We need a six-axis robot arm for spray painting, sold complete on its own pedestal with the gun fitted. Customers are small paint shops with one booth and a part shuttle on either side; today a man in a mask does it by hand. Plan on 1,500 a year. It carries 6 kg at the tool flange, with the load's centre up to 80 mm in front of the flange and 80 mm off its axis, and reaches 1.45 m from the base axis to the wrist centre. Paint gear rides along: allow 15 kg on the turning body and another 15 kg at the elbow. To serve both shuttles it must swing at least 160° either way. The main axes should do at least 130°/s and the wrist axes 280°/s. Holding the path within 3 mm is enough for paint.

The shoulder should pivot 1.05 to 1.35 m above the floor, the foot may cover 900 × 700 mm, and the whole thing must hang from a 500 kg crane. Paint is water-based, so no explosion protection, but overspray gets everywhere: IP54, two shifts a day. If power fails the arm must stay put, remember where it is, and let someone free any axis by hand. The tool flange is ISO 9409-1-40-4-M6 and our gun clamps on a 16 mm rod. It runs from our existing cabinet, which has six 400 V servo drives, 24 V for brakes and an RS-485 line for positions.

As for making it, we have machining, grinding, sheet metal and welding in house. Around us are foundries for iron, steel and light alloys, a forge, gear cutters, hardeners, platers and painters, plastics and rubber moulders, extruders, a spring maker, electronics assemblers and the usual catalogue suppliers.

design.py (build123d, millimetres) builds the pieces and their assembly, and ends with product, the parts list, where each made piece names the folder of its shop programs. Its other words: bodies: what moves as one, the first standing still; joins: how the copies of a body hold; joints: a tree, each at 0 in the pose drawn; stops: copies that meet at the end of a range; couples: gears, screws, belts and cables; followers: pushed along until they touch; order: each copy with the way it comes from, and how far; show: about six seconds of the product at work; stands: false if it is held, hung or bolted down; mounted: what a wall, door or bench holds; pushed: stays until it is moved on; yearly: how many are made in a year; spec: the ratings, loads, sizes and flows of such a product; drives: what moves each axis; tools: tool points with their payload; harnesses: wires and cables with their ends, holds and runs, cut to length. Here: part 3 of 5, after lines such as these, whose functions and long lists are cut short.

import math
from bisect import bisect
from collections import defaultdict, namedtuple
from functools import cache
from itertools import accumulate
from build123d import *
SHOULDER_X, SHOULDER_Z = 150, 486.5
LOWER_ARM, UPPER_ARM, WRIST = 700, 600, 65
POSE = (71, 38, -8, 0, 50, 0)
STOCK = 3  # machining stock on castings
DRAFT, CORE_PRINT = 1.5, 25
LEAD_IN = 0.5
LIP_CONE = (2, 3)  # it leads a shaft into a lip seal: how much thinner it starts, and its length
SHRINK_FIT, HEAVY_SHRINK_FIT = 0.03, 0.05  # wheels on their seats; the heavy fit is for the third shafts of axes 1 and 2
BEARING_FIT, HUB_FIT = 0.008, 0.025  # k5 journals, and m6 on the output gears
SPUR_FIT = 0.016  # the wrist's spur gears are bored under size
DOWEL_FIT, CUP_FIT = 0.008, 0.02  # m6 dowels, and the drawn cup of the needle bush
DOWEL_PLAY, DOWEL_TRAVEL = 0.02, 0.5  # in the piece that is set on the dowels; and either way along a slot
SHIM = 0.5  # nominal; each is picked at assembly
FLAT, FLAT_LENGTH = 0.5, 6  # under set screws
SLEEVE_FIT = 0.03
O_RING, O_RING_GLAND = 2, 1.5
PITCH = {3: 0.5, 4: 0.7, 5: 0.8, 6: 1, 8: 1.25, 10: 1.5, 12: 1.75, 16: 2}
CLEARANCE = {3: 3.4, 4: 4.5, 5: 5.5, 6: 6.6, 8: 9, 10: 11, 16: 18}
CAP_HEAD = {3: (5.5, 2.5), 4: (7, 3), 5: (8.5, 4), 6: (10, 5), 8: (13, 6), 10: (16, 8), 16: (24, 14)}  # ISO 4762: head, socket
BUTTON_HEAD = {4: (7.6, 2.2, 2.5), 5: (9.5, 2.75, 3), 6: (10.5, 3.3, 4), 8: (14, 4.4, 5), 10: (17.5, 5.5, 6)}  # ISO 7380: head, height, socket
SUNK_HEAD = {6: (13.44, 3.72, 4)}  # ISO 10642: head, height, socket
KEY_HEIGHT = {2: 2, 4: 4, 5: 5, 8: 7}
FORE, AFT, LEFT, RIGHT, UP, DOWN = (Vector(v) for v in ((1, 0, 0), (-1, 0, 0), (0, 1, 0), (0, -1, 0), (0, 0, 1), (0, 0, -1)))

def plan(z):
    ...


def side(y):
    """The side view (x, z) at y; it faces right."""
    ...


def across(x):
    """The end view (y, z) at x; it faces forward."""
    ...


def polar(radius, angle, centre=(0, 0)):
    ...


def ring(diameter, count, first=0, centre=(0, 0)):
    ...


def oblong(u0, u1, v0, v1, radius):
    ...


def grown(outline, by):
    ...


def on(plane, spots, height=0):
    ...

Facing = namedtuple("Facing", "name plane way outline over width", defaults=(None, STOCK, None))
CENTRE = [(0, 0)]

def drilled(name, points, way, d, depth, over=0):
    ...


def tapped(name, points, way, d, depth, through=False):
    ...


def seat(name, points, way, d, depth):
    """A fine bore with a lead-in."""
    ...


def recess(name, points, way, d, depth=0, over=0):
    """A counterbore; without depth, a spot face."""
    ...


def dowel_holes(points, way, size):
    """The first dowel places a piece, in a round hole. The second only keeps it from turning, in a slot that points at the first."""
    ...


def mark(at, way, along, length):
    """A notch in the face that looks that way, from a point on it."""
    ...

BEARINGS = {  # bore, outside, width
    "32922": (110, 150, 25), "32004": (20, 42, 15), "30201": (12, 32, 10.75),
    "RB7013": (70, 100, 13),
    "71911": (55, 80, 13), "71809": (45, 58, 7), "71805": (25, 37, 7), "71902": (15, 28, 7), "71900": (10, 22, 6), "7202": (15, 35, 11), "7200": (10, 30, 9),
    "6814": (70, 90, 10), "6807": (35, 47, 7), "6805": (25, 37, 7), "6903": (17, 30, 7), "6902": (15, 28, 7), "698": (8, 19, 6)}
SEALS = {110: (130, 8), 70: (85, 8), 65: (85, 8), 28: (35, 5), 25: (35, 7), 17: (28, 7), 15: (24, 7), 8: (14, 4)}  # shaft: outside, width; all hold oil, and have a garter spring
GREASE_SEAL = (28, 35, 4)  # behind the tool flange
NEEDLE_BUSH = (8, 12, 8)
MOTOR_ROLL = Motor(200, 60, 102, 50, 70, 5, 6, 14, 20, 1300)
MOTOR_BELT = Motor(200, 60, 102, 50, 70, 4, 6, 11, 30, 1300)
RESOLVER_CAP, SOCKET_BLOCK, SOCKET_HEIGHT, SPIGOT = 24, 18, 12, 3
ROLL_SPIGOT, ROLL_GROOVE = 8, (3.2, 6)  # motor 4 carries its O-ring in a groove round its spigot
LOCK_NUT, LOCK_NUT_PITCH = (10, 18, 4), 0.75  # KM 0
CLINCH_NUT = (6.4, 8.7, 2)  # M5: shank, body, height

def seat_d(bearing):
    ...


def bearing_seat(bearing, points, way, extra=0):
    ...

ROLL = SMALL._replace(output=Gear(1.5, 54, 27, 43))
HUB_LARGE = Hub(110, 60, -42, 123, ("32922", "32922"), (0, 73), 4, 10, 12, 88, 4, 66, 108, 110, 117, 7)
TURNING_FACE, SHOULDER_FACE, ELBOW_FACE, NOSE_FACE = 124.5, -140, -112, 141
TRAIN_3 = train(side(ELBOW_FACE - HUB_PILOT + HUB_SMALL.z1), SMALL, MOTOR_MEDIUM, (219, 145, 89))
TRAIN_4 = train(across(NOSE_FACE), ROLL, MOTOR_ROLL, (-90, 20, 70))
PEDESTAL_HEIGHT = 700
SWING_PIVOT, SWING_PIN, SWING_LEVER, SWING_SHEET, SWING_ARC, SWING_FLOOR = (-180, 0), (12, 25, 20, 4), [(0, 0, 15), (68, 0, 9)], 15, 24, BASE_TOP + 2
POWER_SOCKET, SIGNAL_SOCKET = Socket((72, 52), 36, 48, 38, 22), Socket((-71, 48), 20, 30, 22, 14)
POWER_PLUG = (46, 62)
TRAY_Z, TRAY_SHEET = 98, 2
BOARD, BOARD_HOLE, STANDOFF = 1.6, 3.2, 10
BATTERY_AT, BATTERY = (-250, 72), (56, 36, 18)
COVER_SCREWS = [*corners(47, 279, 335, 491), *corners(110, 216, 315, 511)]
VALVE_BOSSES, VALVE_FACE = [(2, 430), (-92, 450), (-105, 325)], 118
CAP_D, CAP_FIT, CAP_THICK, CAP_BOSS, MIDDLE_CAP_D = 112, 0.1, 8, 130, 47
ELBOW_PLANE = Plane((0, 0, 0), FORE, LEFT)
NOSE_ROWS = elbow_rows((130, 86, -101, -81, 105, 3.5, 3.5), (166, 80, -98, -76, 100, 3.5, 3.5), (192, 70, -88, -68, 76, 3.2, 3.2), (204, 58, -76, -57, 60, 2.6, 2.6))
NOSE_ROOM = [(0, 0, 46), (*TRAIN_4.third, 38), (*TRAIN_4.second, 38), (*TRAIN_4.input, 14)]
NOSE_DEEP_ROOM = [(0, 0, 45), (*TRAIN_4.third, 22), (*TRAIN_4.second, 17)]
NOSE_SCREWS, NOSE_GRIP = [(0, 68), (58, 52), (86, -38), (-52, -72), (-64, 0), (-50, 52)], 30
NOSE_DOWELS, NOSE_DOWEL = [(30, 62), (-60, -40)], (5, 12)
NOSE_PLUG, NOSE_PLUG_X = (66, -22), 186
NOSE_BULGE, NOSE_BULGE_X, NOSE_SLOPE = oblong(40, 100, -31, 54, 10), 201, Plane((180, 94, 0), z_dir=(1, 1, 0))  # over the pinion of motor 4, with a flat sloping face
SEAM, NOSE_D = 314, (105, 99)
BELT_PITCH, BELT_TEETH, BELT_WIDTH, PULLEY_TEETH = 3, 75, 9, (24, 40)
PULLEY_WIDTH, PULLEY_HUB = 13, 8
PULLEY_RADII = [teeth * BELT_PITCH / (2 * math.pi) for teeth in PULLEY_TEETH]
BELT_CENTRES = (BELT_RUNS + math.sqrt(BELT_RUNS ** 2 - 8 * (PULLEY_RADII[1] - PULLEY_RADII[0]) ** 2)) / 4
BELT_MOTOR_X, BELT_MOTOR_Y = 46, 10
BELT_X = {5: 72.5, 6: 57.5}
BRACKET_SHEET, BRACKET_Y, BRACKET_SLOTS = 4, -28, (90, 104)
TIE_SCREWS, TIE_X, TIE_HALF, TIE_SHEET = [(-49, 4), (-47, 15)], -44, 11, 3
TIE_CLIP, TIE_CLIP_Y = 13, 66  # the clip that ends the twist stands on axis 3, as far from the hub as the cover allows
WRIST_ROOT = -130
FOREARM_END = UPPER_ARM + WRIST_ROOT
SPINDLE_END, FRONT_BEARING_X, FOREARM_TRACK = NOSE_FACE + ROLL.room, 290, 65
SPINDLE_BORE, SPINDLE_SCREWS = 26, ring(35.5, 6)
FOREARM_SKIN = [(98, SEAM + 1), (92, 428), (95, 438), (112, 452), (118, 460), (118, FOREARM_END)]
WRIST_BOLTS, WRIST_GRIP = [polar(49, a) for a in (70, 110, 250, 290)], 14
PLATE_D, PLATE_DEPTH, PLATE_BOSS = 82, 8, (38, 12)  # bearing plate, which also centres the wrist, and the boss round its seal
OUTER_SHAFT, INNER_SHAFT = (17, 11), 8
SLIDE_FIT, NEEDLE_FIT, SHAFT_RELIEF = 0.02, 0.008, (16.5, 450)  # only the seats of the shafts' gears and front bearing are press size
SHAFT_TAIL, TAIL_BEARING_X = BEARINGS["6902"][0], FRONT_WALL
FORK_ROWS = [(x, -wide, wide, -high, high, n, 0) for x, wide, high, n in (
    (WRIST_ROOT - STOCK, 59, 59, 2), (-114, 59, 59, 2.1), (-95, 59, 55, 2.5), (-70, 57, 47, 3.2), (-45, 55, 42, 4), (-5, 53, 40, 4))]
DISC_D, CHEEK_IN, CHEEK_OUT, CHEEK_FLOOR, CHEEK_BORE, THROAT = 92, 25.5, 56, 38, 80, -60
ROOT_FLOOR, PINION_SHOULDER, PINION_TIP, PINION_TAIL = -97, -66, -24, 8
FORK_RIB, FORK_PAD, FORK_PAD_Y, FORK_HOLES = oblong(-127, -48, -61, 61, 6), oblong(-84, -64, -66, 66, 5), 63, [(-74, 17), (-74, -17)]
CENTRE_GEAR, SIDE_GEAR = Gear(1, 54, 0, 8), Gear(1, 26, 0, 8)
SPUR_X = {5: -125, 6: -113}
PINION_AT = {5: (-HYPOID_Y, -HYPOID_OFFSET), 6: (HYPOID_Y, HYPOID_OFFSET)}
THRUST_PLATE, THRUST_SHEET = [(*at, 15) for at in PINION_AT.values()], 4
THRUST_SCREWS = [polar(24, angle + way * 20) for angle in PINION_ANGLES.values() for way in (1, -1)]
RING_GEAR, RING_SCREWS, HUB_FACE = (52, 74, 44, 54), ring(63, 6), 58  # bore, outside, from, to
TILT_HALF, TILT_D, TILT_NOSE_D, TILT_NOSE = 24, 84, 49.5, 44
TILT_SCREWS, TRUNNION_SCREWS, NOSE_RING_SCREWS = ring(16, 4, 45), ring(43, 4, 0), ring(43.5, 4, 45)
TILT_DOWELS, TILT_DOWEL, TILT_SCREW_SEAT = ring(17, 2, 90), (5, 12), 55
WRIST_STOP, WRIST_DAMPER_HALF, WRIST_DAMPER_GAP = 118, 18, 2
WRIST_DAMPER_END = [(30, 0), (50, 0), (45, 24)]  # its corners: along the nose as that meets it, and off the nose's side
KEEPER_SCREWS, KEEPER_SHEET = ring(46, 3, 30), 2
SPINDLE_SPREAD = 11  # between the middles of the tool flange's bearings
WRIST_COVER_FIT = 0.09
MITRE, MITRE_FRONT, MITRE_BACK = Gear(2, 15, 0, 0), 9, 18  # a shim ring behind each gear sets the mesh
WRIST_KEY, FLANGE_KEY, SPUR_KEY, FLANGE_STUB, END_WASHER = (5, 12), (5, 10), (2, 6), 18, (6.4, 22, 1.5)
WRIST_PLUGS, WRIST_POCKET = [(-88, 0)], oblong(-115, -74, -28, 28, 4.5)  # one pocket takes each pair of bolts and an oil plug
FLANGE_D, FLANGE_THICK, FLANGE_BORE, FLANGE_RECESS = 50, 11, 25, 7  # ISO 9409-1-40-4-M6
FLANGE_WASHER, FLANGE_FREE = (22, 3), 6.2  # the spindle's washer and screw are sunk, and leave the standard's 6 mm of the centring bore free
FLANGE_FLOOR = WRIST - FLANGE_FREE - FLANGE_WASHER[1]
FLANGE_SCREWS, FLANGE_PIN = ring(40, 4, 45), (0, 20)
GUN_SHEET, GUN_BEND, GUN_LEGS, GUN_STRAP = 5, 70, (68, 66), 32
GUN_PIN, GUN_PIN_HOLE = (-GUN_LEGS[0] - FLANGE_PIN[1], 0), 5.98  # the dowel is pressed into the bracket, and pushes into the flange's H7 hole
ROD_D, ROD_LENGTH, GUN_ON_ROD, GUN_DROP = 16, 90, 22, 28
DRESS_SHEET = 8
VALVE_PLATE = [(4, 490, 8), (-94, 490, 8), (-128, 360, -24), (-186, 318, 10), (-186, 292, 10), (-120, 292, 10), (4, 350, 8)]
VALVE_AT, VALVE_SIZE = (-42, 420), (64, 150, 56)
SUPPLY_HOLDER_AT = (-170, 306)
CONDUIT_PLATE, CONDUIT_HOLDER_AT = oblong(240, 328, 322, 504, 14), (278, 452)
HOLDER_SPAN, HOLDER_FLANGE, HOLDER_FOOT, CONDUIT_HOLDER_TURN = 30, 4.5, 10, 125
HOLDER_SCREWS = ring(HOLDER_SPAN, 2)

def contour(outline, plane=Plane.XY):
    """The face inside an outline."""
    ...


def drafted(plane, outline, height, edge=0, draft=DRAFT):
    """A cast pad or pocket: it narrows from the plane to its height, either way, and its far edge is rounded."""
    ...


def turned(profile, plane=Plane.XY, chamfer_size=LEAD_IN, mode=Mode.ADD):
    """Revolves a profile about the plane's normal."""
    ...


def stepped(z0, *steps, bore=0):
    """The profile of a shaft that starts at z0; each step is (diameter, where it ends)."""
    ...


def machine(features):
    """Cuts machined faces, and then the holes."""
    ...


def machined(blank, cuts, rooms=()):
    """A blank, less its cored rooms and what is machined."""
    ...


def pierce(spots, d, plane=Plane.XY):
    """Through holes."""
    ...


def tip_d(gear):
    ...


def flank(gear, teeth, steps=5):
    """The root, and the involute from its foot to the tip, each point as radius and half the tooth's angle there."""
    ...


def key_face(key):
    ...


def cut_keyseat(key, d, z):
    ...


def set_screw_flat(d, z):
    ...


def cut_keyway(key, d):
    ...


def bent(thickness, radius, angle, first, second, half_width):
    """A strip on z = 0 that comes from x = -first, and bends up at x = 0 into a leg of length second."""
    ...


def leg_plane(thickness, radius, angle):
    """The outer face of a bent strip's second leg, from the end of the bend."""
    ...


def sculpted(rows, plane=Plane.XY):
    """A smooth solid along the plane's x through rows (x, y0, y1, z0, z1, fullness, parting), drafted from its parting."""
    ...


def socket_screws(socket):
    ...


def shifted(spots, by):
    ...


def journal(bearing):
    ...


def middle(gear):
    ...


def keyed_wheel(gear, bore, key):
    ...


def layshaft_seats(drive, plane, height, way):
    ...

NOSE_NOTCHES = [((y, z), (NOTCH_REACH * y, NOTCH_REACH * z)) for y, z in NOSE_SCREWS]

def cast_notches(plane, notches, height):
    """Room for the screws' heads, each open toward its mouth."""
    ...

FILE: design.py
NOSE_CUTS = [
    Facing("joint face", TRAIN_4.plane, AFT),
    bearing_seat("71809", on(across(SPINDLE_END), CENTRE), AFT, SHIM),
    *layshaft_seats(TRAIN_4, TRAIN_4.plane, ROLL.room, AFT),
    *dowel_holes(on(TRAIN_4.plane, NOSE_DOWELS), AFT, NOSE_DOWEL),
    drilled("nose screws", on(TRAIN_4.plane, NOSE_SCREWS), AFT, CLEARANCE[6], NOSE_GRIP),
    Facing("seam", across(SEAM), FORE),
    seat("lip seal", on(across(SEAM), CENTRE), FORE, SEALS[FOREARM_TRACK][0], 9),
    seat("front bearing", on(across(SEAM - 9), CENTRE), FORE, seat_d("71911"), SEAM - 9 - FRONT_BEARING_X),
    mark((SEAM - 6, 0, NOSE_D[1] / 2), UP, FORE, 10),
    recess("screw faces", on(TRAIN_4.plane, NOSE_SCREWS, NOSE_GRIP), FORE, 11, over=2),
    recess("plug face", on(across(NOSE_PLUG_X), [NOSE_PLUG]), FORE, 18, over=19),
    tapped("oil plug", on(across(NOSE_PLUG_X), [NOSE_PLUG]), FORE, 10, NOSE_PLUG_X - NOSE_FACE - ROLL.output.z0 + 1, through=True)]


def nose_bulge():
    start = NOSE_ROWS[0][0] + 1
    with BuildPart() as bulge:
        add(drafted(across(start), NOSE_BULGE, NOSE_BULGE_X - start))
        split(bisect_by=NOSE_SLOPE, keep=Keep.BOTTOM)
        fillet([edge for edge in bulge.edges() if edge.bounding_box().min.X > NOSE_FACE], 4)
    return bulge.part


def nose_outside():
    with BuildPart() as casting:
        add(sculpted(NOSE_ROWS, ELBOW_PLANE))
        add(nose_bulge())
        split(bisect_by=TRAIN_4.plane.offset(-STOCK))
        add(cast_notches(TRAIN_4.plane.offset(NOSE_GRIP + 1.5), NOSE_NOTCHES, 35), mode=Mode.SUBTRACT)
        turned([(0, 195), (NOSE_D[0] + 6, 195), (NOSE_D[0] + 5, 204), (NOSE_D[0], 210), (NOSE_D[1], SEAM + STOCK), (0, SEAM + STOCK)], across(0), 0)
    return casting.part


def nose_room():
    mouth = TRAIN_4.plane.offset(-STOCK)
    with BuildPart() as room:
        add(drafted(mouth, NOSE_ROOM, ROLL.output.z0 + STOCK, 2))
        add(drafted(mouth, NOSE_DEEP_ROOM, ROLL.room + STOCK, 1.5))
        turned([(0, 180), (53, 180), (53, 201), (62, 208), (86, 222), (84, 274), (74, 283), (74, SEAM + STOCK), (0, SEAM + STOCK)], across(0), 0)
    return room.part


def make_nose():
    with BuildPart() as nose:
        add(nose_outside())
        add(nose_room(), mode=Mode.SUBTRACT)
        machine(NOSE_CUTS)
    return nose.part


BRACKET_HEEL = BELT_MOTOR_X + 2 * BRACKET_SHEET  # where the foot's bend begins
BRACKET_RISE = BELT_MOTOR_Y - BRACKET_Y - 2 * BRACKET_SHEET  # from the end of the bend to the motor's axis
BRACKET_FOOT, BRACKET_HALF = BRACKET_SLOTS[1] + 7 - BRACKET_HEEL, 30


def make_motor_bracket():
    """It slides on its slots to tension the belt."""
    leg = leg_plane(BRACKET_SHEET, BRACKET_SHEET, 90)
    with BuildPart() as bracket:
        add(bent(BRACKET_SHEET, BRACKET_SHEET, 90, BRACKET_FOOT, BRACKET_RISE + BRACKET_HALF, BRACKET_HALF))
        with BuildSketch():
            Polygon((-3, BRACKET_HALF), (-BRACKET_FOOT, BRACKET_HALF), (-BRACKET_FOOT, 8), (-BRACKET_FOOT + 14, 8), align=None)
            mirror(about=Plane.XZ)
            with Locations(*[(BRACKET_HEEL - x, 0) for x in BRACKET_SLOTS]):
                SlotCenterToCenter(4, CLEARANCE[5], rotation=90)
        extrude(amount=BRACKET_SHEET, both=True, mode=Mode.SUBTRACT)
        pierce([(BRACKET_RISE, 0)], MOTOR_BELT.spigot + 0.3, leg)
        pierce(ring(MOTOR_BELT.bolt_circle, 4, 45, (BRACKET_RISE, 0)), MOTOR_BELT.screw, leg)
    return bracket.part


def clip_centre(d):
    return Vector(-d / 2 - 10, 0, d / 2 + 2)


TIE_PLANE = Plane((TIE_X, TRAIN_3.plane.origin.Y - TRAIN_3.pad, TIE_SHEET - clip_centre(TIE_CLIP).Z), DOWN, LEFT)  # under the foot, where its bend begins
TIE_HOLES = [(TIE_PLANE.origin.Z - z, TIE_X - x) for x, z in TIE_SCREWS]
TIE_LEG, TIE_EAR = leg_plane(TIE_SHEET, TIE_SHEET, 90), (TIE_CLIP_Y - TIE_PLANE.origin.Y - 2 * TIE_SHEET, TIE_X - clip_centre(TIE_CLIP).X)


def make_tie_bracket():
    """Its leg stands well clear of the twisting harness, and an ear at the top carries the lined clip."""
    (u, v), half = TIE_EAR, 8
    with BuildPart() as bracket:
        add(bent(TIE_SHEET, TIE_SHEET, 90, 6 - TIE_HOLES[1][0], u + half, TIE_HALF))
        extrude(contour(oblong(u - half, u + half, v - 7, 0, 3), TIE_LEG), TIE_SHEET)
        pierce(TIE_HOLES, CLEARANCE[4])
        pierce([TIE_EAR], CLINCH_NUT[0], TIE_LEG)
    return bracket.part


# ================================================================ forearm; z is the distance from the elbow
FOREARM_SPINDLE = [(SPINDLE_BORE, SPINDLE_END), (journal("71809"), SPINDLE_END), (journal("71809"), SPINDLE_END + 10), (48, SPINDLE_END + 18), (48, FRONT_BEARING_X - 8),
                   (journal("71911"), FRONT_BEARING_X - 2), (journal("71911"), SEAM + 1)]
FOREARM_ROOM = [(76, FOREARM_END - PLATE_DEPTH), (76, 440), (80, 425), (84, 335), (SPINDLE_BORE, SEAM + 6)]
FOREARM_PROFILE = [*FOREARM_SPINDLE, *FOREARM_SKIN, (PLATE_D, FOREARM_END), (PLATE_D, FOREARM_END - PLATE_DEPTH), *FOREARM_ROOM]
FOREARM_CUTS = [tapped("wrist bolts", on(plan(FOREARM_END), WRIST_BOLTS), UP, 8, 13), tapped("gear screws", on(plan(SPINDLE_END), SPINDLE_SCREWS), DOWN, 5, 14)]
FOREARM_MARK = mark((0, FOREARM_SKIN[0][0] / 2, SEAM + 7), LEFT, DOWN, 7)


def make_forearm_tube():
    with BuildPart() as tube:
        turned(FOREARM_PROFILE)
        machine([*FOREARM_CUTS, FOREARM_MARK])
    return tube.part


BEARING_PLATE_PROFILE = [*stepped(-PLATE_BOSS[1], (PLATE_BOSS[0], -PLATE_DEPTH), (PLATE_D - 0.04, 3), bore=SEALS[17][0])[:-1], (seat_d("6903"), 3), (seat_d("6903"), -4), (SEALS[17][0], -4)]


def plain(profile, chamfer_size=LEAD_IN):
    with BuildPart() as part:
        turned(profile, chamfer_size=chamfer_size)
    return part.part


FOREARM_SLEEVE_BORE, FOREARM_SLEEVE_X = journal("71911") - SLEEVE_FIT, FRONT_BEARING_X + BEARINGS["71911"][2]
FOREARM_SLEEVE_PROFILE = [(FOREARM_SLEEVE_BORE, FOREARM_SLEEVE_X), (FOREARM_TRACK - LIP_CONE[0], FOREARM_SLEEVE_X),
                          *stepped(FOREARM_SLEEVE_X + LIP_CONE[1], (FOREARM_TRACK, SEAM + 1), bore=FOREARM_SLEEVE_BORE)[1:]]


def make_forearm_seal_sleeve():
    """Shrunk on the iron spindle, it is the hard track of the nose's seal and the shoulder of the front bearing."""
    return plain(FOREARM_SLEEVE_PROFILE)


def make_bearing_plate():
    return plain(BEARING_PLATE_PROFILE)


OUTER_SHAFT_ENDS = (BELT_X[5] - PULLEY_WIDTH / 2, UPPER_ARM + SPUR_X[6] - 0.5)
INNER_SHAFT_ENDS = (BELT_X[6] - PULLEY_WIDTH / 2 - PULLEY_HUB, UPPER_ARM + ROOT_FLOOR + 5.5)
OUTER_SHAFT_PROFILE = [*stepped(OUTER_SHAFT_ENDS[0], (SHAFT_TAIL - SLIDE_FIT, TAIL_BEARING_X + BEARINGS["6902"][2]), SHAFT_RELIEF, bore=OUTER_SHAFT[1])[:-1],
                       *stepped(SHAFT_RELIEF[1] + LIP_CONE[1], (OUTER_SHAFT[0] + BEARING_FIT, OUTER_SHAFT_ENDS[1]), bore=OUTER_SHAFT[1])[1:]]
INNER_SHAFT_PROFILE = stepped(INNER_SHAFT_ENDS[0], (INNER_SHAFT - NEEDLE_FIT, UPPER_ARM + SPUR_X[6] - 1), (INNER_SHAFT + BEARING_FIT, UPPER_ARM + ROOT_FLOOR - 1),
                              (INNER_SHAFT - SLIDE_FIT, INNER_SHAFT_ENDS[1]))
OUTER_SHAFT_CUTS = [seat("needle bush", [UP * OUTER_SHAFT_ENDS[0]], DOWN, *NEEDLE_BUSH[1:]), seat("lip seal", [UP * OUTER_SHAFT_ENDS[1]], UP, *SEALS[INNER_SHAFT])]
SET_SCREW_Z = (PULLEY_WIDTH + PULLEY_HUB) / 2
OUTER_FLAT, INNER_FLAT = set_screw_flat(SHAFT_TAIL, BELT_X[5] + SET_SCREW_Z), set_screw_flat(INNER_SHAFT, BELT_X[6] - SET_SCREW_Z)


def spur_key_z(axis):
    return UPPER_ARM + SPUR_X[axis] + middle(CENTRE_GEAR)


def make_outer_shaft():
    with BuildPart() as shaft:
        turned(OUTER_SHAFT_PROFILE, chamfer_size=0.3)
        machine([*OUTER_SHAFT_CUTS, OUTER_FLAT])
        cut_keyseat(SPUR_KEY, OUTER_SHAFT[0], spur_key_z(5))
    return shaft.part


def make_inner_shaft():
    with BuildPart() as shaft:
        turned(INNER_SHAFT_PROFILE, chamfer_size=0.3)
        machine([INNER_FLAT])
        cut_keyseat(SPUR_KEY, INNER_SHAFT, spur_key_z(6))
    return shaft.part


# ================================================================ wrist
def make_outer_shaft_gear():
    return keyed_wheel(CENTRE_GEAR, OUTER_SHAFT[0] - SPUR_FIT, SPUR_KEY)


def make_inner_shaft_gear():
    return keyed_wheel(CENTRE_GEAR, INNER_SHAFT - SPUR_FIT, SPUR_KEY)


def make_wrist_side_gear():
    return keyed_wheel(SIDE_GEAR, PINION_TAIL - SPUR_FIT, SPUR_KEY)


# The bearings of a hypoid pinion, and those of the spindle, stand back to back on two spacers, which are ground as a pair to give the preload.
# A nut clamps a pinion's stack. The shim ring before it sets the pinion's depth; the one behind it is picked so that the thrust plate nips.
PINION_GAP, SPINDLE_GAP = PINION_SHOULDER - ROOT_FLOOR - SHIM - 2 * BEARINGS["7200"][2], SPINDLE_SPREAD - BEARINGS["71805"][2]
SPACER_PROFILE, OUTER_PINION_SPACER_PROFILE = stepped(0, (14.5, PINION_GAP), bore=10.2), stepped(0, (29.9, PINION_GAP), bore=25)
INNER_SPACER_PROFILE, OUTER_SPACER_PROFILE = stepped(0, (28.8, SPINDLE_GAP), bore=25.1), stepped(0, (36.9, SPINDLE_GAP), bore=33.2)
SLEEVE_BORE = BEARINGS["6805"][0]
SLEEVE_PROFILE = [(SLEEVE_BORE, TILT_HALF), (27, TILT_HALF), *stepped(TILT_HALF + 2, (28, CHEEK_FLOOR - BEARINGS["6805"][2]), bore=SLEEVE_BORE)[1:]]


def make_pinion_spacer():
    return plain(SPACER_PROFILE, 0.3)


def make_outer_pinion_spacer():
    return plain(OUTER_PINION_SPACER_PROFILE, 0.3)


def make_inner_spindle_spacer():
    return plain(INNER_SPACER_PROFILE, 0.3)


def make_outer_spindle_spacer():
    return plain(OUTER_SPACER_PROFILE, 0.3)


def make_seal_sleeve():
    """Faced to length at assembly, it clamps the right tilt bearing on the hub; the lip seal runs on it."""
    return plain(SLEEVE_PROFILE, 0.3)


def make_thrust_plate():
    """It holds the bearings of both hypoid pinions and of the inner shaft in the fork."""
    with BuildPart() as plate:
        extrude(contour(THRUST_PLATE), THRUST_SHEET)
        pierce(PINION_AT.values(), 22)
        pierce(CENTRE, 16)
        pierce(THRUST_SCREWS, CLEARANCE[4])
    return plate.part


def make_bearing_keeper():
    """It holds the right tilt bearing against the ring gear's thrust."""
    with BuildPart() as plate:
        extrude(contour([circle for spot in KEEPER_SCREWS for circle in ((*spot, 5), (0, 0, 22))]), KEEPER_SHEET)
        pierce(CENTRE, 34)
        pierce(KEEPER_SCREWS, CLEARANCE[4])
    return plate.part


WRIST_PLUG_Z = 48
FORK_CUTS = [
    Facing("root face", across(WRIST_ROOT), AFT),
    seat("bearing plate", on(across(WRIST_ROOT), CENTRE), AFT, PLATE_D, 3),
    recess("centre gears", on(across(WRIST_ROOT), CENTRE), AFT, tip_d(CENTRE_GEAR) + 4, ROOT_FLOOR - WRIST_ROOT),
    Facing("side gears", across(ROOT_FLOOR), AFT, grown(THRUST_PLATE, 0.5), ROOT_FLOOR - WRIST_ROOT),
    recess("pinion channels", on(across(ROOT_FLOOR), PINION_AT.values()), AFT, 15, PINION_TIP + 2 - ROOT_FLOOR),
    seat("pinion bearings", on(across(ROOT_FLOOR), PINION_AT.values()), AFT, seat_d("7200"), PINION_SHOULDER + SHIM - ROOT_FLOOR),
    recess("pinion collars", on(across(ROOT_FLOOR), PINION_AT.values()), AFT, 20, PINION_SHOULDER + 4 - ROOT_FLOOR),
    bearing_seat("698", on(across(ROOT_FLOOR), CENTRE), AFT),
    recess("shaft end", on(across(ROOT_FLOOR), CENTRE), AFT, 15, 14),
    recess("oil ways", on(across(ROOT_FLOOR), ring(48, 2, 90)), AFT, 8, 14),
    tapped("thrust plate screws", on(across(ROOT_FLOOR), THRUST_SCREWS), AFT, 4, 9.5),
    drilled("wrist bolts", on(across(WRIST_ROOT), WRIST_BOLTS), AFT, CLEARANCE[8], WRIST_GRIP),
    recess("bolt faces", on(across(WRIST_ROOT + WRIST_GRIP), WRIST_BOLTS), FORE, 15, over=3),
    *(cut for way in (LEFT, RIGHT) for cut in (
        recess("cover face", [way * CHEEK_OUT], way, DISC_D + 1, over=STOCK + 1),
        seat("ring gear room", [way * CHEEK_OUT], way, CHEEK_BORE, CHEEK_OUT - CHEEK_FLOOR),
        Facing("equipment pad", side(way.Y * FORK_PAD_Y), way),
        tapped("equipment holes", on(side(way.Y * FORK_PAD_Y), FORK_HOLES), way, 5, 6))),
    mark((0, CHEEK_IN + 7, DISC_D / 2), UP, RIGHT, 7),
    seat("trunnion", [LEFT * CHEEK_FLOOR], LEFT, 37, 14),
    tapped("trunnion screws", on(side(CHEEK_FLOOR), TRUNNION_SCREWS), LEFT, 3, 7.5),
    bearing_seat("6805", [RIGHT * CHEEK_FLOOR], RIGHT),
    seat("tilt seal", [RIGHT * (CHEEK_FLOOR - 7)], RIGHT, SEALS[28][0], 6.1),
    tapped("keeper screws", on(side(-CHEEK_FLOOR), KEEPER_SCREWS), RIGHT, 4, 7.5),
    *(cut for way in (UP, DOWN) for cut in (
        Facing("bolt pocket", plan(way.Z * WRIST_PLUG_Z), way, WRIST_POCKET, 11),
        tapped("oil plug", on(plan(way.Z * WRIST_PLUG_Z), WRIST_PLUGS), way, 10, 11),
        drilled("oil way", on(plan(way.Z * WRIST_PLUG_Z), WRIST_PLUGS), way, 6, WRIST_PLUG_Z - 24)))]


def fork_gap():
    """The room between the cheeks."""
    outline = oblong(THROAT, 90, -CHEEK_IN, CHEEK_IN, 22)
    with BuildPart() as gap:
        loft([contour(grown(outline, abs(z) * math.tan(math.radians(DRAFT))), plan(z)) for z in (-60, 0.5, 60)], ruled=True)
    return gap.part


def fork_casting():
    with BuildPart() as casting:
        add(sculpted(FORK_ROWS))
        turned(stepped(-CHEEK_OUT - STOCK, (DISC_D, CHEEK_OUT + STOCK)), side(0), 0)
        for y, _ in PINION_AT.values():  # ribs over the pinions
            turned([(0, -120), (36, -118), (43, -108), (43, -66), (36, -52), (0, -50)], Plane((0, y, 0), z_dir=FORE), 0)
        add([drafted(Plane.XY, outline, way * height, 3) for outline, height in ((FORK_RIB, 14), (FORK_PAD, 25)) for way in (1, -1)])
        for y, z in WRIST_BOLTS:  # notches for the bolts' heads
            add(drafted(plan(z - math.copysign(8, z)), oblong(WRIST_ROOT + WRIST_GRIP + 1.5, -50, y - 8, y + 8, 2), math.copysign(25, z), 0, -DRAFT), mode=Mode.SUBTRACT)
        add(fork_gap(), mode=Mode.SUBTRACT)
    return casting.part


def make_wrist_fork():
    return machined(fork_casting(), FORK_CUTS)


def make_wrist_damper():
    """It stops axis 5 before the tool flange can strike the fork. A blow presses it into the throat, and the tilt body's drum keeps it captive."""
    end = [polar(TILT_NOSE_D / 2 + off, WRIST_STOP + 90, polar(along, WRIST_STOP)) for along, off in WRIST_DAMPER_END]
    with BuildPart() as damper:
        with BuildSketch() as outline:
            Polygon(*end, *mirrored(end[::-1]), align=None)
            Circle(TILT_D / 2 + WRIST_DAMPER_GAP, mode=Mode.SUBTRACT)
            fillet(outline.vertices(), 1)
        extrude(amount=WRIST_DAMPER_HALF, both=True)
        add(side(0).to_local_coords(fork_gap()), mode=Mode.INTERSECT)
    return damper.part


WRIST_COVER_PROFILE = [(76, CHEEK_OUT - 5), (CHEEK_BORE + WRIST_COVER_FIT, CHEEK_OUT - 5), (CHEEK_BORE + WRIST_COVER_FIT, CHEEK_OUT), (DISC_D, CHEEK_OUT),
                       (DISC_D, CHEEK_OUT + 2), (86, CHEEK_OUT + 6), (70, CHEEK_OUT + 11.5), (64, CHEEK_OUT + 11.5), (60, CHEEK_OUT + 10.5), (30, CHEEK_OUT + 10.5), (28, CHEEK_OUT + 10),
                       (0, CHEEK_OUT + 10), (0, CHEEK_OUT + 8.4), (60, CHEEK_OUT + 8.4), (76, CHEEK_OUT + 5)]


def make_wrist_cover():
    return plain(WRIST_COVER_PROFILE)


RING_FLANGE = ((RING_GEAR[0] - 0.03, RING_GEAR[3] + SHIM), (RING_GEAR[1], HUB_FACE))
RING_HOLES = drilled("ring gear screws", on(plan(HUB_FACE), RING_SCREWS), UP, CLEARANCE[4], HUB_FACE - RING_GEAR[3] - SHIM)
TILT_HUB_PROFILE = stepped(TILT_HALF - 2, (journal("6805"), CHEEK_FLOOR), (28, RING_GEAR[3] - 2), *RING_FLANGE)
TILT_HUB_CUTS = [RING_HOLES, recess("screw heads", on(plan(HUB_FACE), TILT_SCREWS), UP, 9.5, HUB_FACE - TILT_SCREW_SEAT),
                 drilled("tilt body screws", on(plan(TILT_SCREW_SEAT), TILT_SCREWS), UP, CLEARANCE[5], TILT_SCREW_SEAT - TILT_HALF + 2),
                 seat("dowels", on(plan(TILT_HALF - 2), TILT_DOWELS), DOWN, TILT_DOWEL[0], TILT_DOWEL[1] / 2 + 0.5)]
CROSS_SHAFT, _, CROSS_BEARING_WIDTH = BEARINGS["71902"]
CROSS_BEARINGS = (MITRE_BACK + 1, CHEEK_FLOOR - 3)
RING_HUB_PROFILE = stepped(CROSS_BEARINGS[1] + CROSS_BEARING_WIDTH, (22.5, CHEEK_FLOOR + 6), (28, RING_GEAR[3] - 2), *RING_FLANGE, bore=CROSS_SHAFT - SPUR_FIT)
TRUNNION_BORE = seat_d("71902")
TRUNNION_PROFILE = [*stepped(17, (journal("6807"), TILT_HALF), (36.97, CHEEK_FLOOR), (49, CHEEK_FLOOR + 3.5), bore=TRUNNION_BORE), (TRUNNION_BORE, CROSS_BEARINGS[1]),
                    (SEALS[CROSS_SHAFT][0], CROSS_BEARINGS[1]), *((d, CROSS_BEARINGS[0] + CROSS_BEARING_WIDTH) for d in (SEALS[CROSS_SHAFT][0], TRUNNION_BORE))]
TRUNNION_CUTS = [drilled("screws", on(plan(CHEEK_FLOOR + 3.5), TRUNNION_SCREWS), UP, CLEARANCE[3], 3.5)]


def make_tilt_hub():
    """Joins the right ring gear to the iron tilt body.

    Four M5 screws of class 12.9, at 10 kN each, hold 48 N m by friction against a peak of 36. The two dowels alone would bear that peak with 82 MPa.
    """
    return machined(plain(TILT_HUB_PROFILE), TILT_HUB_CUTS)


def make_ring_hub():
    """Joins the left ring gear to the cross mitre gear, on which it is keyed and shrunk."""
    with BuildPart() as hub:
        turned(RING_HUB_PROFILE)
        machine([RING_HOLES])
        cut_keyway(WRIST_KEY, CROSS_SHAFT)
    return hub.part


def make_ring_gear_shim():
    """Between a hypoid ring and its hub, it sets the backlash."""
    with BuildPart() as shim:
        turned(stepped(0, (RING_GEAR[1], SHIM), bore=RING_GEAR[0] + 0.5), chamfer_size=0)
        pierce(RING_SCREWS, CLEARANCE[4])
    return shim.part


def make_trunnion():
    return machined(plain(TRUNNION_PROFILE, 0.3), TRUNNION_CUTS)


TILT_CUTS = [
    Facing("left face", side(TILT_HALF), LEFT), Facing("right face", side(-TILT_HALF), RIGHT), Facing("nose face", across(TILT_NOSE), FORE),
    recess("gear room", [LEFT * TILT_HALF], LEFT, 42, TILT_HALF + 15),
    bearing_seat("6807", [LEFT * TILT_HALF], LEFT),
    seat("hub pilot", [RIGHT * TILT_HALF], RIGHT, 25.04, 2),
    tapped("hub screws", on(side(2 - TILT_HALF), TILT_SCREWS), RIGHT, 5, 7, through=True),
    seat("hub dowels", on(side(2 - TILT_HALF), TILT_DOWELS), RIGHT, TILT_DOWEL[0] + DOWEL_PLAY, TILT_DOWEL[1] / 2 + 2),
    recess("spindle room", [FORE * TILT_NOSE], FORE, 35, TILT_NOSE - 11),
    bearing_seat("71805", [FORE * TILT_NOSE], FORE, SPINDLE_SPREAD),
    mark((0, TILT_HALF - 7, TILT_D / 2), UP, LEFT, 7),
    tapped("nose ring screws", on(across(TILT_NOSE), NOSE_RING_SCREWS), FORE, 3, 6)]


def tilt_body_casting():
    with BuildPart() as casting:
        turned(stepped(-TILT_HALF - STOCK, (TILT_D, TILT_HALF + STOCK)), side(0), 0)
        turned(stepped(0, (TILT_NOSE_D, TILT_NOSE + STOCK)), across(0), 0)
    return casting.part


def make_tilt_body():
    return machined(tilt_body_casting(), TILT_CUTS)


NOSE_RING_PROFILE = [*stepped(TILT_NOSE, (TILT_NOSE_D, TILT_NOSE + 5), bore=33)[:-1], (GREASE_SEAL[1], TILT_NOSE + 5), (GREASE_SEAL[1], TILT_NOSE + 1), (33, TILT_NOSE + 1)]
NOSE_RING_CUTS = [drilled("screws", on(plan(TILT_NOSE + 5), NOSE_RING_SCREWS), UP, CLEARANCE[3], 5), mark((TILT_NOSE_D / 2 - 2, 0, TILT_NOSE + 5), UP, FORE, 3)]


def make_nose_ring():
    return machined(plain(NOSE_RING_PROFILE, 0.3), NOSE_RING_CUTS)


MITRE_CONE = MITRE.module * MITRE.teeth / math.sqrt(2)  # from the apex to the heel


def mitre_point(radius, angle=0):
    """A point of the tooth form on the back cone."""
    rise = radius - MITRE_CONE
    x, y = polar((MITRE_CONE + rise) / math.sqrt(2), angle * math.sqrt(2))
    return Vector(x, y, (MITRE_CONE - rise) / math.sqrt(2))

def mitre_gap(steps=5):
    """One flank of the gap that lies on +x, from root to tip: radius and angle on the back cone."""
    teeth = MITRE.teeth * math.sqrt(2)
    return [(r, 180 / teeth - half) for r, half in flank(MITRE, teeth, steps)]


def mitre_profile(*shank):
    large = mitre_point(MITRE_CONE + MITRE.module)
    small = large * (MITRE_FRONT / large.Z)
    return [(0, small.Z), (2 * small.X, small.Z), (2 * large.X, large.Z), *stepped(large.Z + large.X - shank[0][0] / 2, *shank)[1:]]


def mitre_gear(profile, keyseat):
    """A straight mitre gear with its apex at the origin, cut on its own shaft."""
    points = mitre_gap()
    points.append((points[-1][0] + 0.5, points[-1][1] + 0.5))
    heel = mitre_point(MITRE_CONE).normalized()
    outlines = []
    for reach in (0.5 * MITRE_CONE, 1.12 * MITRE_CONE):
        a, b = ([(p := mitre_point(r, way * angle)) * (reach / p.dot(heel)) for r, angle in points] for way in (1, -1))
        lines = [(b[0], a[0]), (a[0], a[1]), (a[-2], a[-1]), (a[-1], b[-1]), (b[-1], b[-2]), (b[1], b[0])]
        outlines.append(Wire([*(Edge.make_line(*line) for line in lines), Edge.make_spline(a[1:-1]), Edge.make_spline(b[-2:0:-1])]))
    with BuildPart() as gear:
        turned(profile, chamfer_size=0.3)
        with PolarLocations(0, MITRE.teeth):
            add(Solid.make_loft(outlines, ruled=True), mode=Mode.SUBTRACT)
        cut_keyseat(*keyseat)
        machine([mitre_end_screw(profile)])
    return gear.part


def mitre_end_screw(profile):
    return tapped("end screw", on(plan(profile[-1][1]), CENTRE), UP, 6, 12.5)


CROSS_MITRE_PROFILE = mitre_profile((26, MITRE_BACK), (20, CROSS_BEARINGS[0] - SHIM), (journal("71902"), HUB_FACE + SHIM))
SPINDLE_SHOULDER = TILT_NOSE - BEARINGS["71805"][2] - SPINDLE_SPREAD
SPINDLE_MITRE_PROFILE = mitre_profile((28, SPINDLE_SHOULDER - SHIM), (journal("71805"), TILT_NOSE - 0.5), (FLANGE_STUB + SHRINK_FIT, FLANGE_FLOOR - 0.8))
CROSS_KEYSEAT, SPINDLE_KEYSEAT = (WRIST_KEY, CROSS_SHAFT, 50.5), (FLANGE_KEY, FLANGE_STUB, 49)  # key, shaft, place


def make_cross_mitre_gear():
    return mitre_gear(CROSS_MITRE_PROFILE, CROSS_KEYSEAT)


def make_spindle_mitre_gear():
    return mitre_gear(SPINDLE_MITRE_PROFILE, SPINDLE_KEYSEAT)


FLANGE_PROFILE = [(FLANGE_STUB, TILT_NOSE), (28, TILT_NOSE), (28, WRIST - FLANGE_THICK), (FLANGE_D, WRIST - FLANGE_THICK), (FLANGE_D, WRIST),
                  (FLANGE_BORE, WRIST), (FLANGE_BORE, WRIST - FLANGE_RECESS), *((FLANGE_WASHER[0] + 1, z) for z in (WRIST - FLANGE_RECESS, FLANGE_FLOOR)), (FLANGE_STUB, FLANGE_FLOOR)]
FLANGE_CUTS = [tapped("tool screws", on(plan(WRIST), FLANGE_SCREWS), UP, 6, FLANGE_THICK, through=True), seat("tool pin", on(plan(WRIST), [FLANGE_PIN]), UP, 6, 7),
               mark((FLANGE_D / 2 - 2, 0, WRIST - FLANGE_THICK), DOWN, FORE, 3)]


def make_tool_flange():
    """Keyed and shrunk on the spindle; the end screw draws it home on the bearings."""
    with BuildPart() as flange:
        turned(FLANGE_PROFILE)
        machine(FLANGE_CUTS)
        cut_keyway(FLANGE_KEY, FLANGE_STUB)
    return flange.part


COUNTERSINK = SUNK_HEAD[6][0]
FLANGE_WASHER_PROFILE = [*stepped(0, FLANGE_WASHER, bore=7.5)[:-1], (COUNTERSINK, FLANGE_WASHER[1]), (7.5, FLANGE_WASHER[1] - (COUNTERSINK - 7.5) / 2)]


def make_flange_washer():
    return plain(FLANGE_WASHER_PROFILE, 0.3)


# ================================================================ paint equipment
GUN_LEG = leg_plane(GUN_SHEET, GUN_SHEET, GUN_BEND)
ROD_AT = (GUN_LEGS[1] - 14, 0)


def make_gun_bracket():
    """Its origin is where the bend begins; the flange's middle lies one leg behind."""
    flange = (-GUN_LEGS[0], 0)
    with BuildPart() as bracket:
        add(bent(GUN_SHEET, GUN_SHEET, GUN_BEND, *GUN_LEGS, GUN_STRAP / 2))
        extrude(contour([(*flange, 28), (-28, 0, GUN_STRAP / 2 - 1)]), GUN_SHEET)
        pierce(shifted(FLANGE_SCREWS, flange), CLEARANCE[6])
        pierce([GUN_PIN], GUN_PIN_HOLE)
        pierce([(-24, 0), flange], 10)
        pierce([ROD_AT, (22, 0)], CLEARANCE[8], GUN_LEG)
    return bracket.part


ROD_PROFILE = stepped(0, (ROD_D, ROD_LENGTH))
ROD_CUTS = [tapped("bracket screw", on(Plane.XY, CENTRE), DOWN, 8, 22)]


def make_gun_rod():
    return machined(plain(ROD_PROFILE), ROD_CUTS)


VALVE_SCREWS = shifted([(0, way * (VALVE_SIZE[1] / 2 - 6)) for way in (1, -1)], VALVE_AT)
CONDUIT_HOLDER_SCREWS = ring(HOLDER_SPAN, 2, CONDUIT_HOLDER_TURN, CONDUIT_HOLDER_AT)
CONDUIT_PLATE_SCREWS = [spot for spot in COVER_SCREWS if spot[0] > 250]


def make_valve_plate():
    with BuildPart() as plate:
        extrude(contour(VALVE_PLATE), DRESS_SHEET)
        pierce(VALVE_BOSSES, CLEARANCE[6])
        pierce(VALVE_SCREWS + shifted(HOLDER_SCREWS, SUPPLY_HOLDER_AT), 5)
    return plate.part


def make_conduit_plate():
    with BuildPart() as plate:
        extrude(contour(CONDUIT_PLATE), DRESS_SHEET)
        pierce(CONDUIT_PLATE_SCREWS, CLEARANCE[6])
        pierce(CONDUIT_HOLDER_SCREWS, 5)
    return plate.part


# ================================================================ bought parts
def hexagon_socket(across_flats, top, depth):
    with BuildSketch(plan(top)) as sketch:
        RegularPolygon(across_flats / 2, 6, major_radius=False)
    extrude(sketch.sketch, -depth, mode=Mode.SUBTRACT)


def make_cap_screw(d, length):
    head, socket = CAP_HEAD[d]
    with BuildPart() as screw:
        turned(stepped(-length, (d, 0), (head, d)), chamfer_size=d / 10)
        hexagon_socket(socket, d, 0.55 * d)
    return screw.part


def make_button_screw(d, length):
    head, height, socket = BUTTON_HEAD[d]
    with BuildPart() as screw:
        turned([(0, -length), (d, -length), (d, 0), (head, 0), (head, 0.15 * height), (0.8 * head, 0.6 * height), (0.48 * head, height), (0, height)], chamfer_size=d / 10)
        hexagon_socket(socket, height, 0.6 * height)
    return screw.part


def make_sunk_screw(d, length):
    head, height, socket = SUNK_HEAD[d]
    with BuildPart() as screw:
        turned([(0, -length), (d, -length), (d, -height), (head, 0), (0, 0)], chamfer_size=d / 10)
        hexagon_socket(socket, 0, 0.7 * height)
    return screw.part


def make_set_screw(d, length):
    with BuildPart() as screw:
        turned(stepped(-length, (d, 0)))
        hexagon_socket(d / 2, 0, d / 2)
    return screw.part


def make_nut():
    """ISO 4032 M5."""
    with BuildPart() as nut:
        with BuildSketch():
            RegularPolygon(8 / 2, 6, major_radius=False)
        extrude(amount=4.7)
        turned(stepped(0, (9.3, 4.7), bore=5), mode=Mode.INTERSECT)
    return nut.part


def make_clinch_nut():
    shank, body, height = CLINCH_NUT
    return plain(stepped(-0.9, (shank, 0), (body, height), bore=5), 0)


def make_lock_nut():
    bore, outside, width = LOCK_NUT
    with BuildPart() as nut:
        turned(stepped(0, (outside, width), bore=bore))
        with PolarLocations(outside / 2, 4):
            Box(3, 3, 3 * width, mode=Mode.SUBTRACT)
    return nut.part


def make_washer(bore, outside, thickness):
    return plain(stepped(0, (outside, thickness), bore=bore), 0)


def make_shim_ring(bore, outside, thickness):
    return make_washer(bore + 0.1, outside - 0.1, thickness)


def make_dowel(d, length):
    return plain(stepped(0, (d + DOWEL_FIT, length)))


def make_stop_pin():
    d, length, head, height = SWING_PIN
    return plain(stepped(-length, (d, 0), (head, height)))


def make_key(width, length):
    with BuildPart() as key:
        extrude(key_face((width, length)), KEY_HEIGHT[width])
    return key.part


def make_bearing_ring(code, outer):
    """The outer ring is drawn with the rolling elements."""
    bore, outside, width = BEARINGS[code]
    track, land = bore + 0.32 * (outside - bore), bore + 0.68 * (outside - bore)
    if outer:
        return plain([(track, 0.3), (land, 0.3), (land, 0), (outside, 0), (outside, width), (land, width), (land, width - 0.3), (track, width - 0.3)], 0.3)
    return plain(stepped(0, (track, width), bore=bore), 0.3)


def make_needle_bush():
    bore, outside, width = NEEDLE_BUSH
    return plain(stepped(0, (outside + CUP_FIT, width), bore=bore + 0.05), 0.3)


def make_lip_seal(shaft):
    return make_shaft_seal(shaft, *SEALS[shaft])


def make_shaft_seal(shaft, outside, width):
    rim = (outside - shaft) / 4
    return plain([(shaft + rim / 2, 0), (outside, 0), (outside, width), (outside - rim, width), (outside - rim, width / 3), (shaft + 1.6 * rim, width / 3),
                  (shaft + 1.6 * rim, 0.9 * width), (shaft + rim / 2, 0.9 * width), (shaft, 0.75 * width), (shaft, 0.65 * width)], 0.2)


def make_o_ring(bore):
    with BuildPart() as cord:
        Torus((bore + O_RING) / 2, O_RING / 2)
    return cord.part


def make_v_ring():
    """As fitted: stretched from its free bore of 99, with its lip running on z = 0."""
    return plain([(HUB_LARGE.d + 2 * rise, z) for rise, z in ((0, 2), (3, 2), (6, 0), (7, 0), (7, 0.6), (4, 4), (7, 6), (7, 10), (0, 10))], 0)


def motor_sockets(motor):
    """The middles of the power, the resolver and the brake socket; each can be turned to any side."""
    x, rear = (motor.square + SOCKET_HEIGHT) / 2, SOCKET_BLOCK / 2 + 3 - motor.length
    return Vector(x, -SOCKET_BLOCK / 2, rear + RESOLVER_CAP), Vector(x, SOCKET_BLOCK / 2, rear), Vector(x, SOCKET_BLOCK / 2, rear + 2 * RESOLVER_CAP)


def rotor_profile(motor, gap=0):
    """Resolver rotor, brake disc and magnets on the shaft; with a gap, their room in the case."""
    rear, shaft, end = -motor.length, motor.shaft + gap / 10, gap / 5
    brake, size = rear + RESOLVER_CAP + 12, motor.square + 4 * gap
    return stepped(rear + 5 - end, (0.4 * size, rear + 17 + end), (shaft, brake - end), (0.64 * size, brake + 5 + end), (shaft, brake + 18 - end),
                   (0.5 * size, end - motor.flange - 8), (shaft, motor.reach))


def make_motor_case(motor):
    screws, channel = ring(motor.bolt_circle, 4, 45), CAP_HEAD[motor.screw][0] / 2 + 1
    with BuildPart() as case:
        extrude(contour(oblong(*[way * motor.square / 2 for way in (-1, 1, -1, 1)], 3)), RESOLVER_CAP - motor.length)
        with BuildSketch(plan(-motor.flange)):
            with Locations(*ring(motor.bolt_circle + 2 * math.sqrt(2) * channel, 4, 45)):
                RectangleRounded(4 * channel, 4 * channel, channel)
        extrude(amount=-motor.length, mode=Mode.SUBTRACT)
        grooved = zip((motor.spigot, motor.spigot - 2 * O_RING_GLAND, motor.spigot), (*ROLL_GROOVE, ROLL_SPIGOT))
        turned(stepped(-motor.length, (0.88 * motor.square, 0), *(grooved if motor is MOTOR_ROLL else [(motor.spigot, SPIGOT)])), chamfer_size=0.8)
        with Locations(*[at - FORE * 5 for at in motor_sockets(motor)]):
            Box(SOCKET_HEIGHT + 10, SOCKET_BLOCK, SOCKET_BLOCK)
        pierce(screws, CLEARANCE[motor.screw])
        turned(rotor_profile(motor, 0.5), chamfer_size=0, mode=Mode.SUBTRACT)
    return case.part


def make_motor_shaft(motor, shank=None):
    with BuildPart() as shaft:
        turned(rotor_profile(motor))
        if shank:
            machine([seat("pinion", [UP * motor.reach], UP, shank[0], shank[1] + 1)])
        else:
            with Locations((motor.shaft - FLAT, 0, motor.reach)):
                Box(motor.shaft, motor.shaft, 1.4 * motor.reach, mode=Mode.SUBTRACT)
    return shaft.part


BELT_LAND, BELT_BACK, BELT_TOOTH = 0.38, 0.8, 0.8  # HTD 3M


def make_pulley(teeth, bore, hub_side):
    """Flanged, with a set screw in its hub."""
    r, half = teeth * BELT_PITCH / (2 * math.pi) - BELT_LAND, PULLEY_WIDTH / 2
    with BuildPart() as pulley:
        turned(stepped(-half, (2 * r + 5, 1 - half), (2 * r, half - 1), (2 * r + 5, half), (bore + 10, half + PULLEY_HUB), bore=bore), Plane.XY if hub_side > 0 else -Plane.XY, 0.3)
        with BuildSketch():
            with PolarLocations(r - 0.35, teeth):
                Circle(BELT_TOOTH + 0.1)
        extrude(amount=half - 1, both=True, mode=Mode.SUBTRACT)
        machine([drilled("set screw", [Vector(bore / 2 + 5, 0, hub_side * SET_SCREW_Z)], FORE, 4, 6)])
    return pulley.part


def belt_tooth(s):
    """The middle of the tooth that lies s along the belt from the far side of the large pulley."""
    small, large = PULLEY_RADII
    lean, sunk = math.degrees(math.asin((large - small) / BELT_CENTRES)), BELT_LAND + 0.35
    wrap, run = large * math.radians(90 + lean), BELT_CENTRES * math.cos(math.radians(lean))
    if s < wrap:
        return polar(large - sunk, 180 - math.degrees(s / large))
    if s < wrap + run:
        return polar(s - wrap, -lean, polar(large - sunk, 90 - lean))
    return polar(small - sunk, 90 - lean - math.degrees((s - wrap - run) / small), (BELT_CENTRES, 0))


def make_timing_belt():
    pitch_line = [(0, 0, PULLEY_RADII[1]), (BELT_CENTRES, 0, PULLEY_RADII[0])]
    teeth = [belt_tooth(k * BELT_PITCH) for k in range(BELT_TEETH // 2 + 1)]
    with BuildPart() as belt:
        with BuildSketch():
            add(contour(grown(pitch_line, BELT_BACK)))
            add(contour(grown(pitch_line, -BELT_LAND)), mode=Mode.SUBTRACT)
            with Locations(*teeth, *[(x, -y) for x, y in teeth[1:]]):
                Circle(BELT_TOOTH)
        extrude(amount=BELT_WIDTH / 2, both=True)
    return belt.part


def make_hypoid_pinion(axis):
    with BuildPart() as pinion:
        shank = stepped(SPUR_X[axis], (PINION_TAIL + BEARING_FIT, SPUR_X[axis] + SIDE_GEAR.z1), (LOCK_NUT[0], ROOT_FLOOR + 2), (journal("7200"), PINION_SHOULDER),
                        (15, PINION_SHOULDER + 3), (13, PINION_TIP - 12))
        turned([*shank[:-1], (11, PINION_TIP), (0, PINION_TIP)], chamfer_size=0.3)
        cut_keyseat(SPUR_KEY, PINION_TAIL, SPUR_X[axis] + middle(SIDE_GEAR))
    return pinion.part


def make_hypoid_ring():
    bore, outside, z0, z1 = RING_GEAR
    return machined(plain(stepped(z0, (outside, z1), bore=bore)), [recess("threads", on(plan(z1), RING_SCREWS), UP, 4, 7.5)])


def make_cap(d):
    return plain([(0, -2), (d - 5, -2), (d - 5, -CAP_THICK), (d + CAP_FIT, -CAP_THICK), (d + CAP_FIT, 0), (0, 0)])


def make_oil_plug():
    with BuildPart() as plug:
        turned(stepped(-8, (10, 0), (14, 3)))
        hexagon_socket(5, 3, 5)
    return plug.part


def make_breather():
    with BuildPart() as breather:
        with BuildSketch():
            RegularPolygon(14 / 2, 6, major_radius=False)
        extrude(amount=6)
        turned(stepped(-8, (10, 14), (16, 24)))
        machine([drilled("air way", [DOWN * 8], DOWN, 4, 22), drilled("outlets", [Vector(5, 0, 11)], FORE, 3, 10)])
    return breather.part


def make_clip(d):
    with BuildPart() as clip:
        with Locations((7, 0, 0)):
            Box(d / 2 + 17, 14, 2, align=(Align.MAX, Align.CENTER, Align.MIN))
        turned(stepped(-7, (d + 3.8, 7), bore=d), Plane(clip_centre(d), z_dir=LEFT), 0)
        pierce(CENTRE, CLEARANCE[5])
    return clip.part


def make_standoff():
    with BuildPart() as standoff:
        with BuildSketch():
            RegularPolygon(5.5 / 2, 6, major_radius=False)
            Circle(3 / 2, mode=Mode.SUBTRACT)
        extrude(amount=STANDOFF)
    return standoff.part


def make_battery():
    length, width, height = BATTERY
    with BuildPart() as pack:
        extrude(contour(oblong(-width / 2, width / 2, 0, height, 8), across(0)), length / 2, both=True)
    return pack.part


def make_battery_strap():
    half, height = BATTERY[1] / 2, BATTERY[2]
    loop = [(half - 8, height - 8, 8), (8 - half, height - 8, 8), (0.5 - half, 0.5 - TRAY_SHEET, 0.5), (half - 0.5, 0.5 - TRAY_SHEET, 0.5)]
    with BuildPart() as strap:
        extrude(contour(grown(loop, 1.2), across(0)), 2.4, both=True)
        extrude(contour(loop, across(0)), 2.4, both=True, mode=Mode.SUBTRACT)
    return strap.part


SOCKET_DEPTH = 16


def make_socket(socket):
    with BuildPart() as shell:
        with BuildSketch():
            RectangleRounded(socket.flange, socket.flange, 4)
        extrude(amount=3)
        turned(stepped(-SOCKET_DEPTH, (socket.d, socket.length)))
        machine([recess("insert", [UP * socket.length], UP, socket.d - 4, 8)])
        pierce(socket_screws(socket._replace(at=(0, 0))), CLEARANCE[3])
    return shell.part


def make_power_plug():
    d, length = POWER_PLUG
    return plain([(POWER_SOCKET.d, 8), (d, 8), (d, 30), (d - 6, 30), (d - 6, length - 12), (d - 12, length), (0, length), (0, POWER_SOCKET.length), (POWER_SOCKET.d, POWER_SOCKET.length)], 1)


def holder_centre(d):
    return UP * (HOLDER_FOOT + d / 2)


def make_conduit_holder(d):
    with BuildPart() as holder:
        extrude(contour(oblong(-21, 21, -13, 13, 5)), HOLDER_FLANGE)
        Box(18, 26, HOLDER_FOOT, align=(Align.CENTER, Align.CENTER, Align.MIN))
        turned(stepped(-9, (d + 12, 9), bore=d + 0.4), Plane(holder_centre(d), z_dir=FORE), 1)
        with Locations(*[holder_centre(d) + way * (d / 2 + 8) for way in (LEFT, RIGHT)]):  # hinge and catch
            Box(16, 8, 14)
        pierce(HOLDER_SCREWS, CLEARANCE[5])
    return holder.part


VALVE_PORTS = [(-14, 15 * k - 52.5) for k in range(8)]


def make_valve_terminal():
    width, length, height = VALVE_SIZE
    with BuildPart() as terminal:
        extrude(contour(oblong(-width / 2, width / 2, -length / 2, length / 2, 4)), 12)
        with Locations(*[(0, v, 12) for _, v in VALVE_PORTS]):
            Box(width - 6, 13.5, height - 24, align=(Align.CENTER, Align.CENTER, Align.MIN))
        with Locations(*[(way * u, v, height - 6) for u, v in VALVE_PORTS for way in (1, -1)]):
            Cylinder(5.5, 12)
        pierce(shifted(VALVE_SCREWS, (-VALVE_AT[0], -VALVE_AT[1])), CLEARANCE[5])
    return terminal.part


REGULATOR_PORTS = [Vector(0, way * 21, 26) for way in (1, -1)]


def make_regulator():
    with BuildPart() as regulator:
        extrude(contour(oblong(-12, 12, -32, 32, 5)), 4)
        extrude(contour(oblong(-17, 17, -15, 15, 4)), 40)
        turned(stepped(40, (30, 50), (20, 54), (28, 74)), chamfer_size=1.5)
        turned(stepped(-21, (14, 21)), Plane(UP * REGULATOR_PORTS[0].Z, z_dir=LEFT))
        pierce([(0, -26), (0, 26)], CLEARANCE[4])
    return regulator.part


GUN_PORT = Vector(-2, 29, -18)  # four-way hose coupling


def make_spray_gun():
    """Its clamp sits on the rod, which lies along z; it sprays toward -y."""
    with BuildPart() as gun:
        extrude(contour(oblong(-14, GUN_DROP, -18, 18, 4), plan(-14)), 28)
        turned([(0, -70), (9, -70), (22, -64), (31, -62), (31, -46), (25, -46), (25, -36), (32, -32), (32, 36), (26, 36), (26, 58), (8, 58), (8, 63), (0, 63)],
               Plane(FORE * GUN_DROP, z_dir=LEFT), 1)
        with Locations((GUN_DROP - 10, -69, 0), (GUN_DROP + 10, -69, 0)):  # horns of the air cap
            Box(6, 14, 8)
        turned(stepped(0, (20, 8), (24, 28)), Plane(GUN_PORT))
        turned(stepped(0, (7, 4), (13, 9)), Plane(AFT * 14, z_dir=AFT))  # clamp screw
        pierce(CENTRE, ROD_D)
    return gun.part


# ================================================================ parts list
ORANGE, STEEL, ZINC = "#e8661c paint", "bright steel", "zinc steel"
GEAR_STEEL, IRON, DUCTILE, ALUMINIUM = "case-hardening steel 16MnCr5", "cast iron", "ductile iron", "aluminium A356"
MADE = {
    ("mild steel S235", "#1b1c1e paint"): ["Pedestal top", "Pedestal foot", "Pedestal shell"],
    (IRON, ORANGE): ["Base", "Swing gear case", "Gear pan", "Frame", "Shoulder cover"],
    (DUCTILE, ORANGE): ["Lower arm", "Forearm tube", "Tilt body"],
    (ALUMINIUM, ORANGE): ["Elbow housing", "Elbow gear cover", "Elbow cover", "Nose", "Wrist fork"],
    ("aluminium 6061-T6", ORANGE): ["Wrist cover"],
    ("aluminium 6061-T6", "aluminium"): ["Bearing plate"],
    (GEAR_STEEL, STEEL): [*(f"{size} {piece}" for size in ("Large", "Small") for piece in ("motor pinion", "first wheel", "second shaft", "second wheel", "third shaft")),
                          "Large output gear", "Elbow output gear", "Roll output gear", "Outer shaft gear", "Inner shaft gear", "Wrist side gear", "Cross mitre gear", "Spindle mitre gear"],
    ("steel C45", STEEL): ["Outer shaft", "Tilt hub", "Ring hub", "Trunnion", "Seal sleeve", "Pinion spacer", "Outer pinion spacer", "Inner spindle spacer", "Outer spindle spacer",
                           "Elbow hub ring", "Forearm seal sleeve"],
    ("mild steel S235", ZINC): ["Swing stop"],
    ("PA6", "black plastic"): ["Large cable guide", "Elbow cable guide"],
    ("stainless spring steel 301", "stainless steel"): ["Large bearing shim", "Elbow bearing shim", "Ring gear shim"],
    ("hardened shaft steel", STEEL): ["Inner shaft"],
    ("steel C45", "blackened steel"): ["Large hub washer", "Elbow hub washer", "Nose ring", "Stop block", "Thrust plate", "Bearing keeper", "Guide sleeve", "Elbow clamp ring", "Flange washer"],
    ("steel C45", "nickel"): ["Tool flange"],
    ("steel DC01", ORANGE): ["Connector plate"],
    ("steel DC01", ZINC): ["Board tray", "Motor bracket", "Tie bracket"],
    ("aluminium 5052-H32", "aluminium"): ["Frame cover", "Button plate", "Valve plate", "Conduit plate"],
    ("stainless steel 304", "stainless steel"): ["Gun bracket", "Gun rod"],
    ("rubber NBR", "black rubber"): ["Base gasket", "Frame gasket", "Elbow gasket", "Keypad"],
    ("foam", "black rubber"): ["Elbow front gasket"],
    ("rubber NBR", "#d9d4bf plastic"): ["Shoulder damper", "Elbow damper"],
    ("rubber NBR", "black plastic"): ["Wrist damper"],
    ("FR4", "green plastic"): ["Measurement board", "Brake release board"]}
PIECES = {name: {"folder": name.lower().replace(" ", "_"), "material": material, "finish": finish} for (material, finish), names in MADE.items() for name in names}
PLACES, BODIES = defaultdict(list), defaultdict(list)
JOINS, JOINTS, COUPLES, DRIVES = [], [], [], []


def bought(name, what, finish=None, material=None, grams=None, **more):
    entry = {"bought": what, "finish": finish, "material": material, "grams": grams, **more}
    PIECES[name] = {word: value for word, value in entry.items() if value is not None}
    return name


def thread(d, start, end, male=False, pitch=None):
    return {"male": male, "d": d, "pitch": pitch or PITCH[d], "from": list(start), "to": list(end)}


# ================================================================ placing
BASE = Pos(0, 0, PEDESTAL_HEIGHT) * Rot(0, 0, 90)
FRAME = BASE * Rot(0, 0, POSE[0])
ARM = FRAME * Pos(SHOULDER_X, 0, SHOULDER_Z) * Rot(0, POSE[1], 0)
ELBOW = ARM * Pos(0, 0, LOWER_ARM) * Rot(0, POSE[2], 0)
FOREARM = ELBOW * Rot(POSE[3], 0, 0)
FORK = FOREARM * Pos(UPPER_ARM, 0, 0)
TILT = FORK * Rot(0, POSE[4], 0)
TOOL = TILT * Rot(POSE[5], 0, 0)
FLIP, ALONG = Rot(180, 0, 0), Location(across(0))
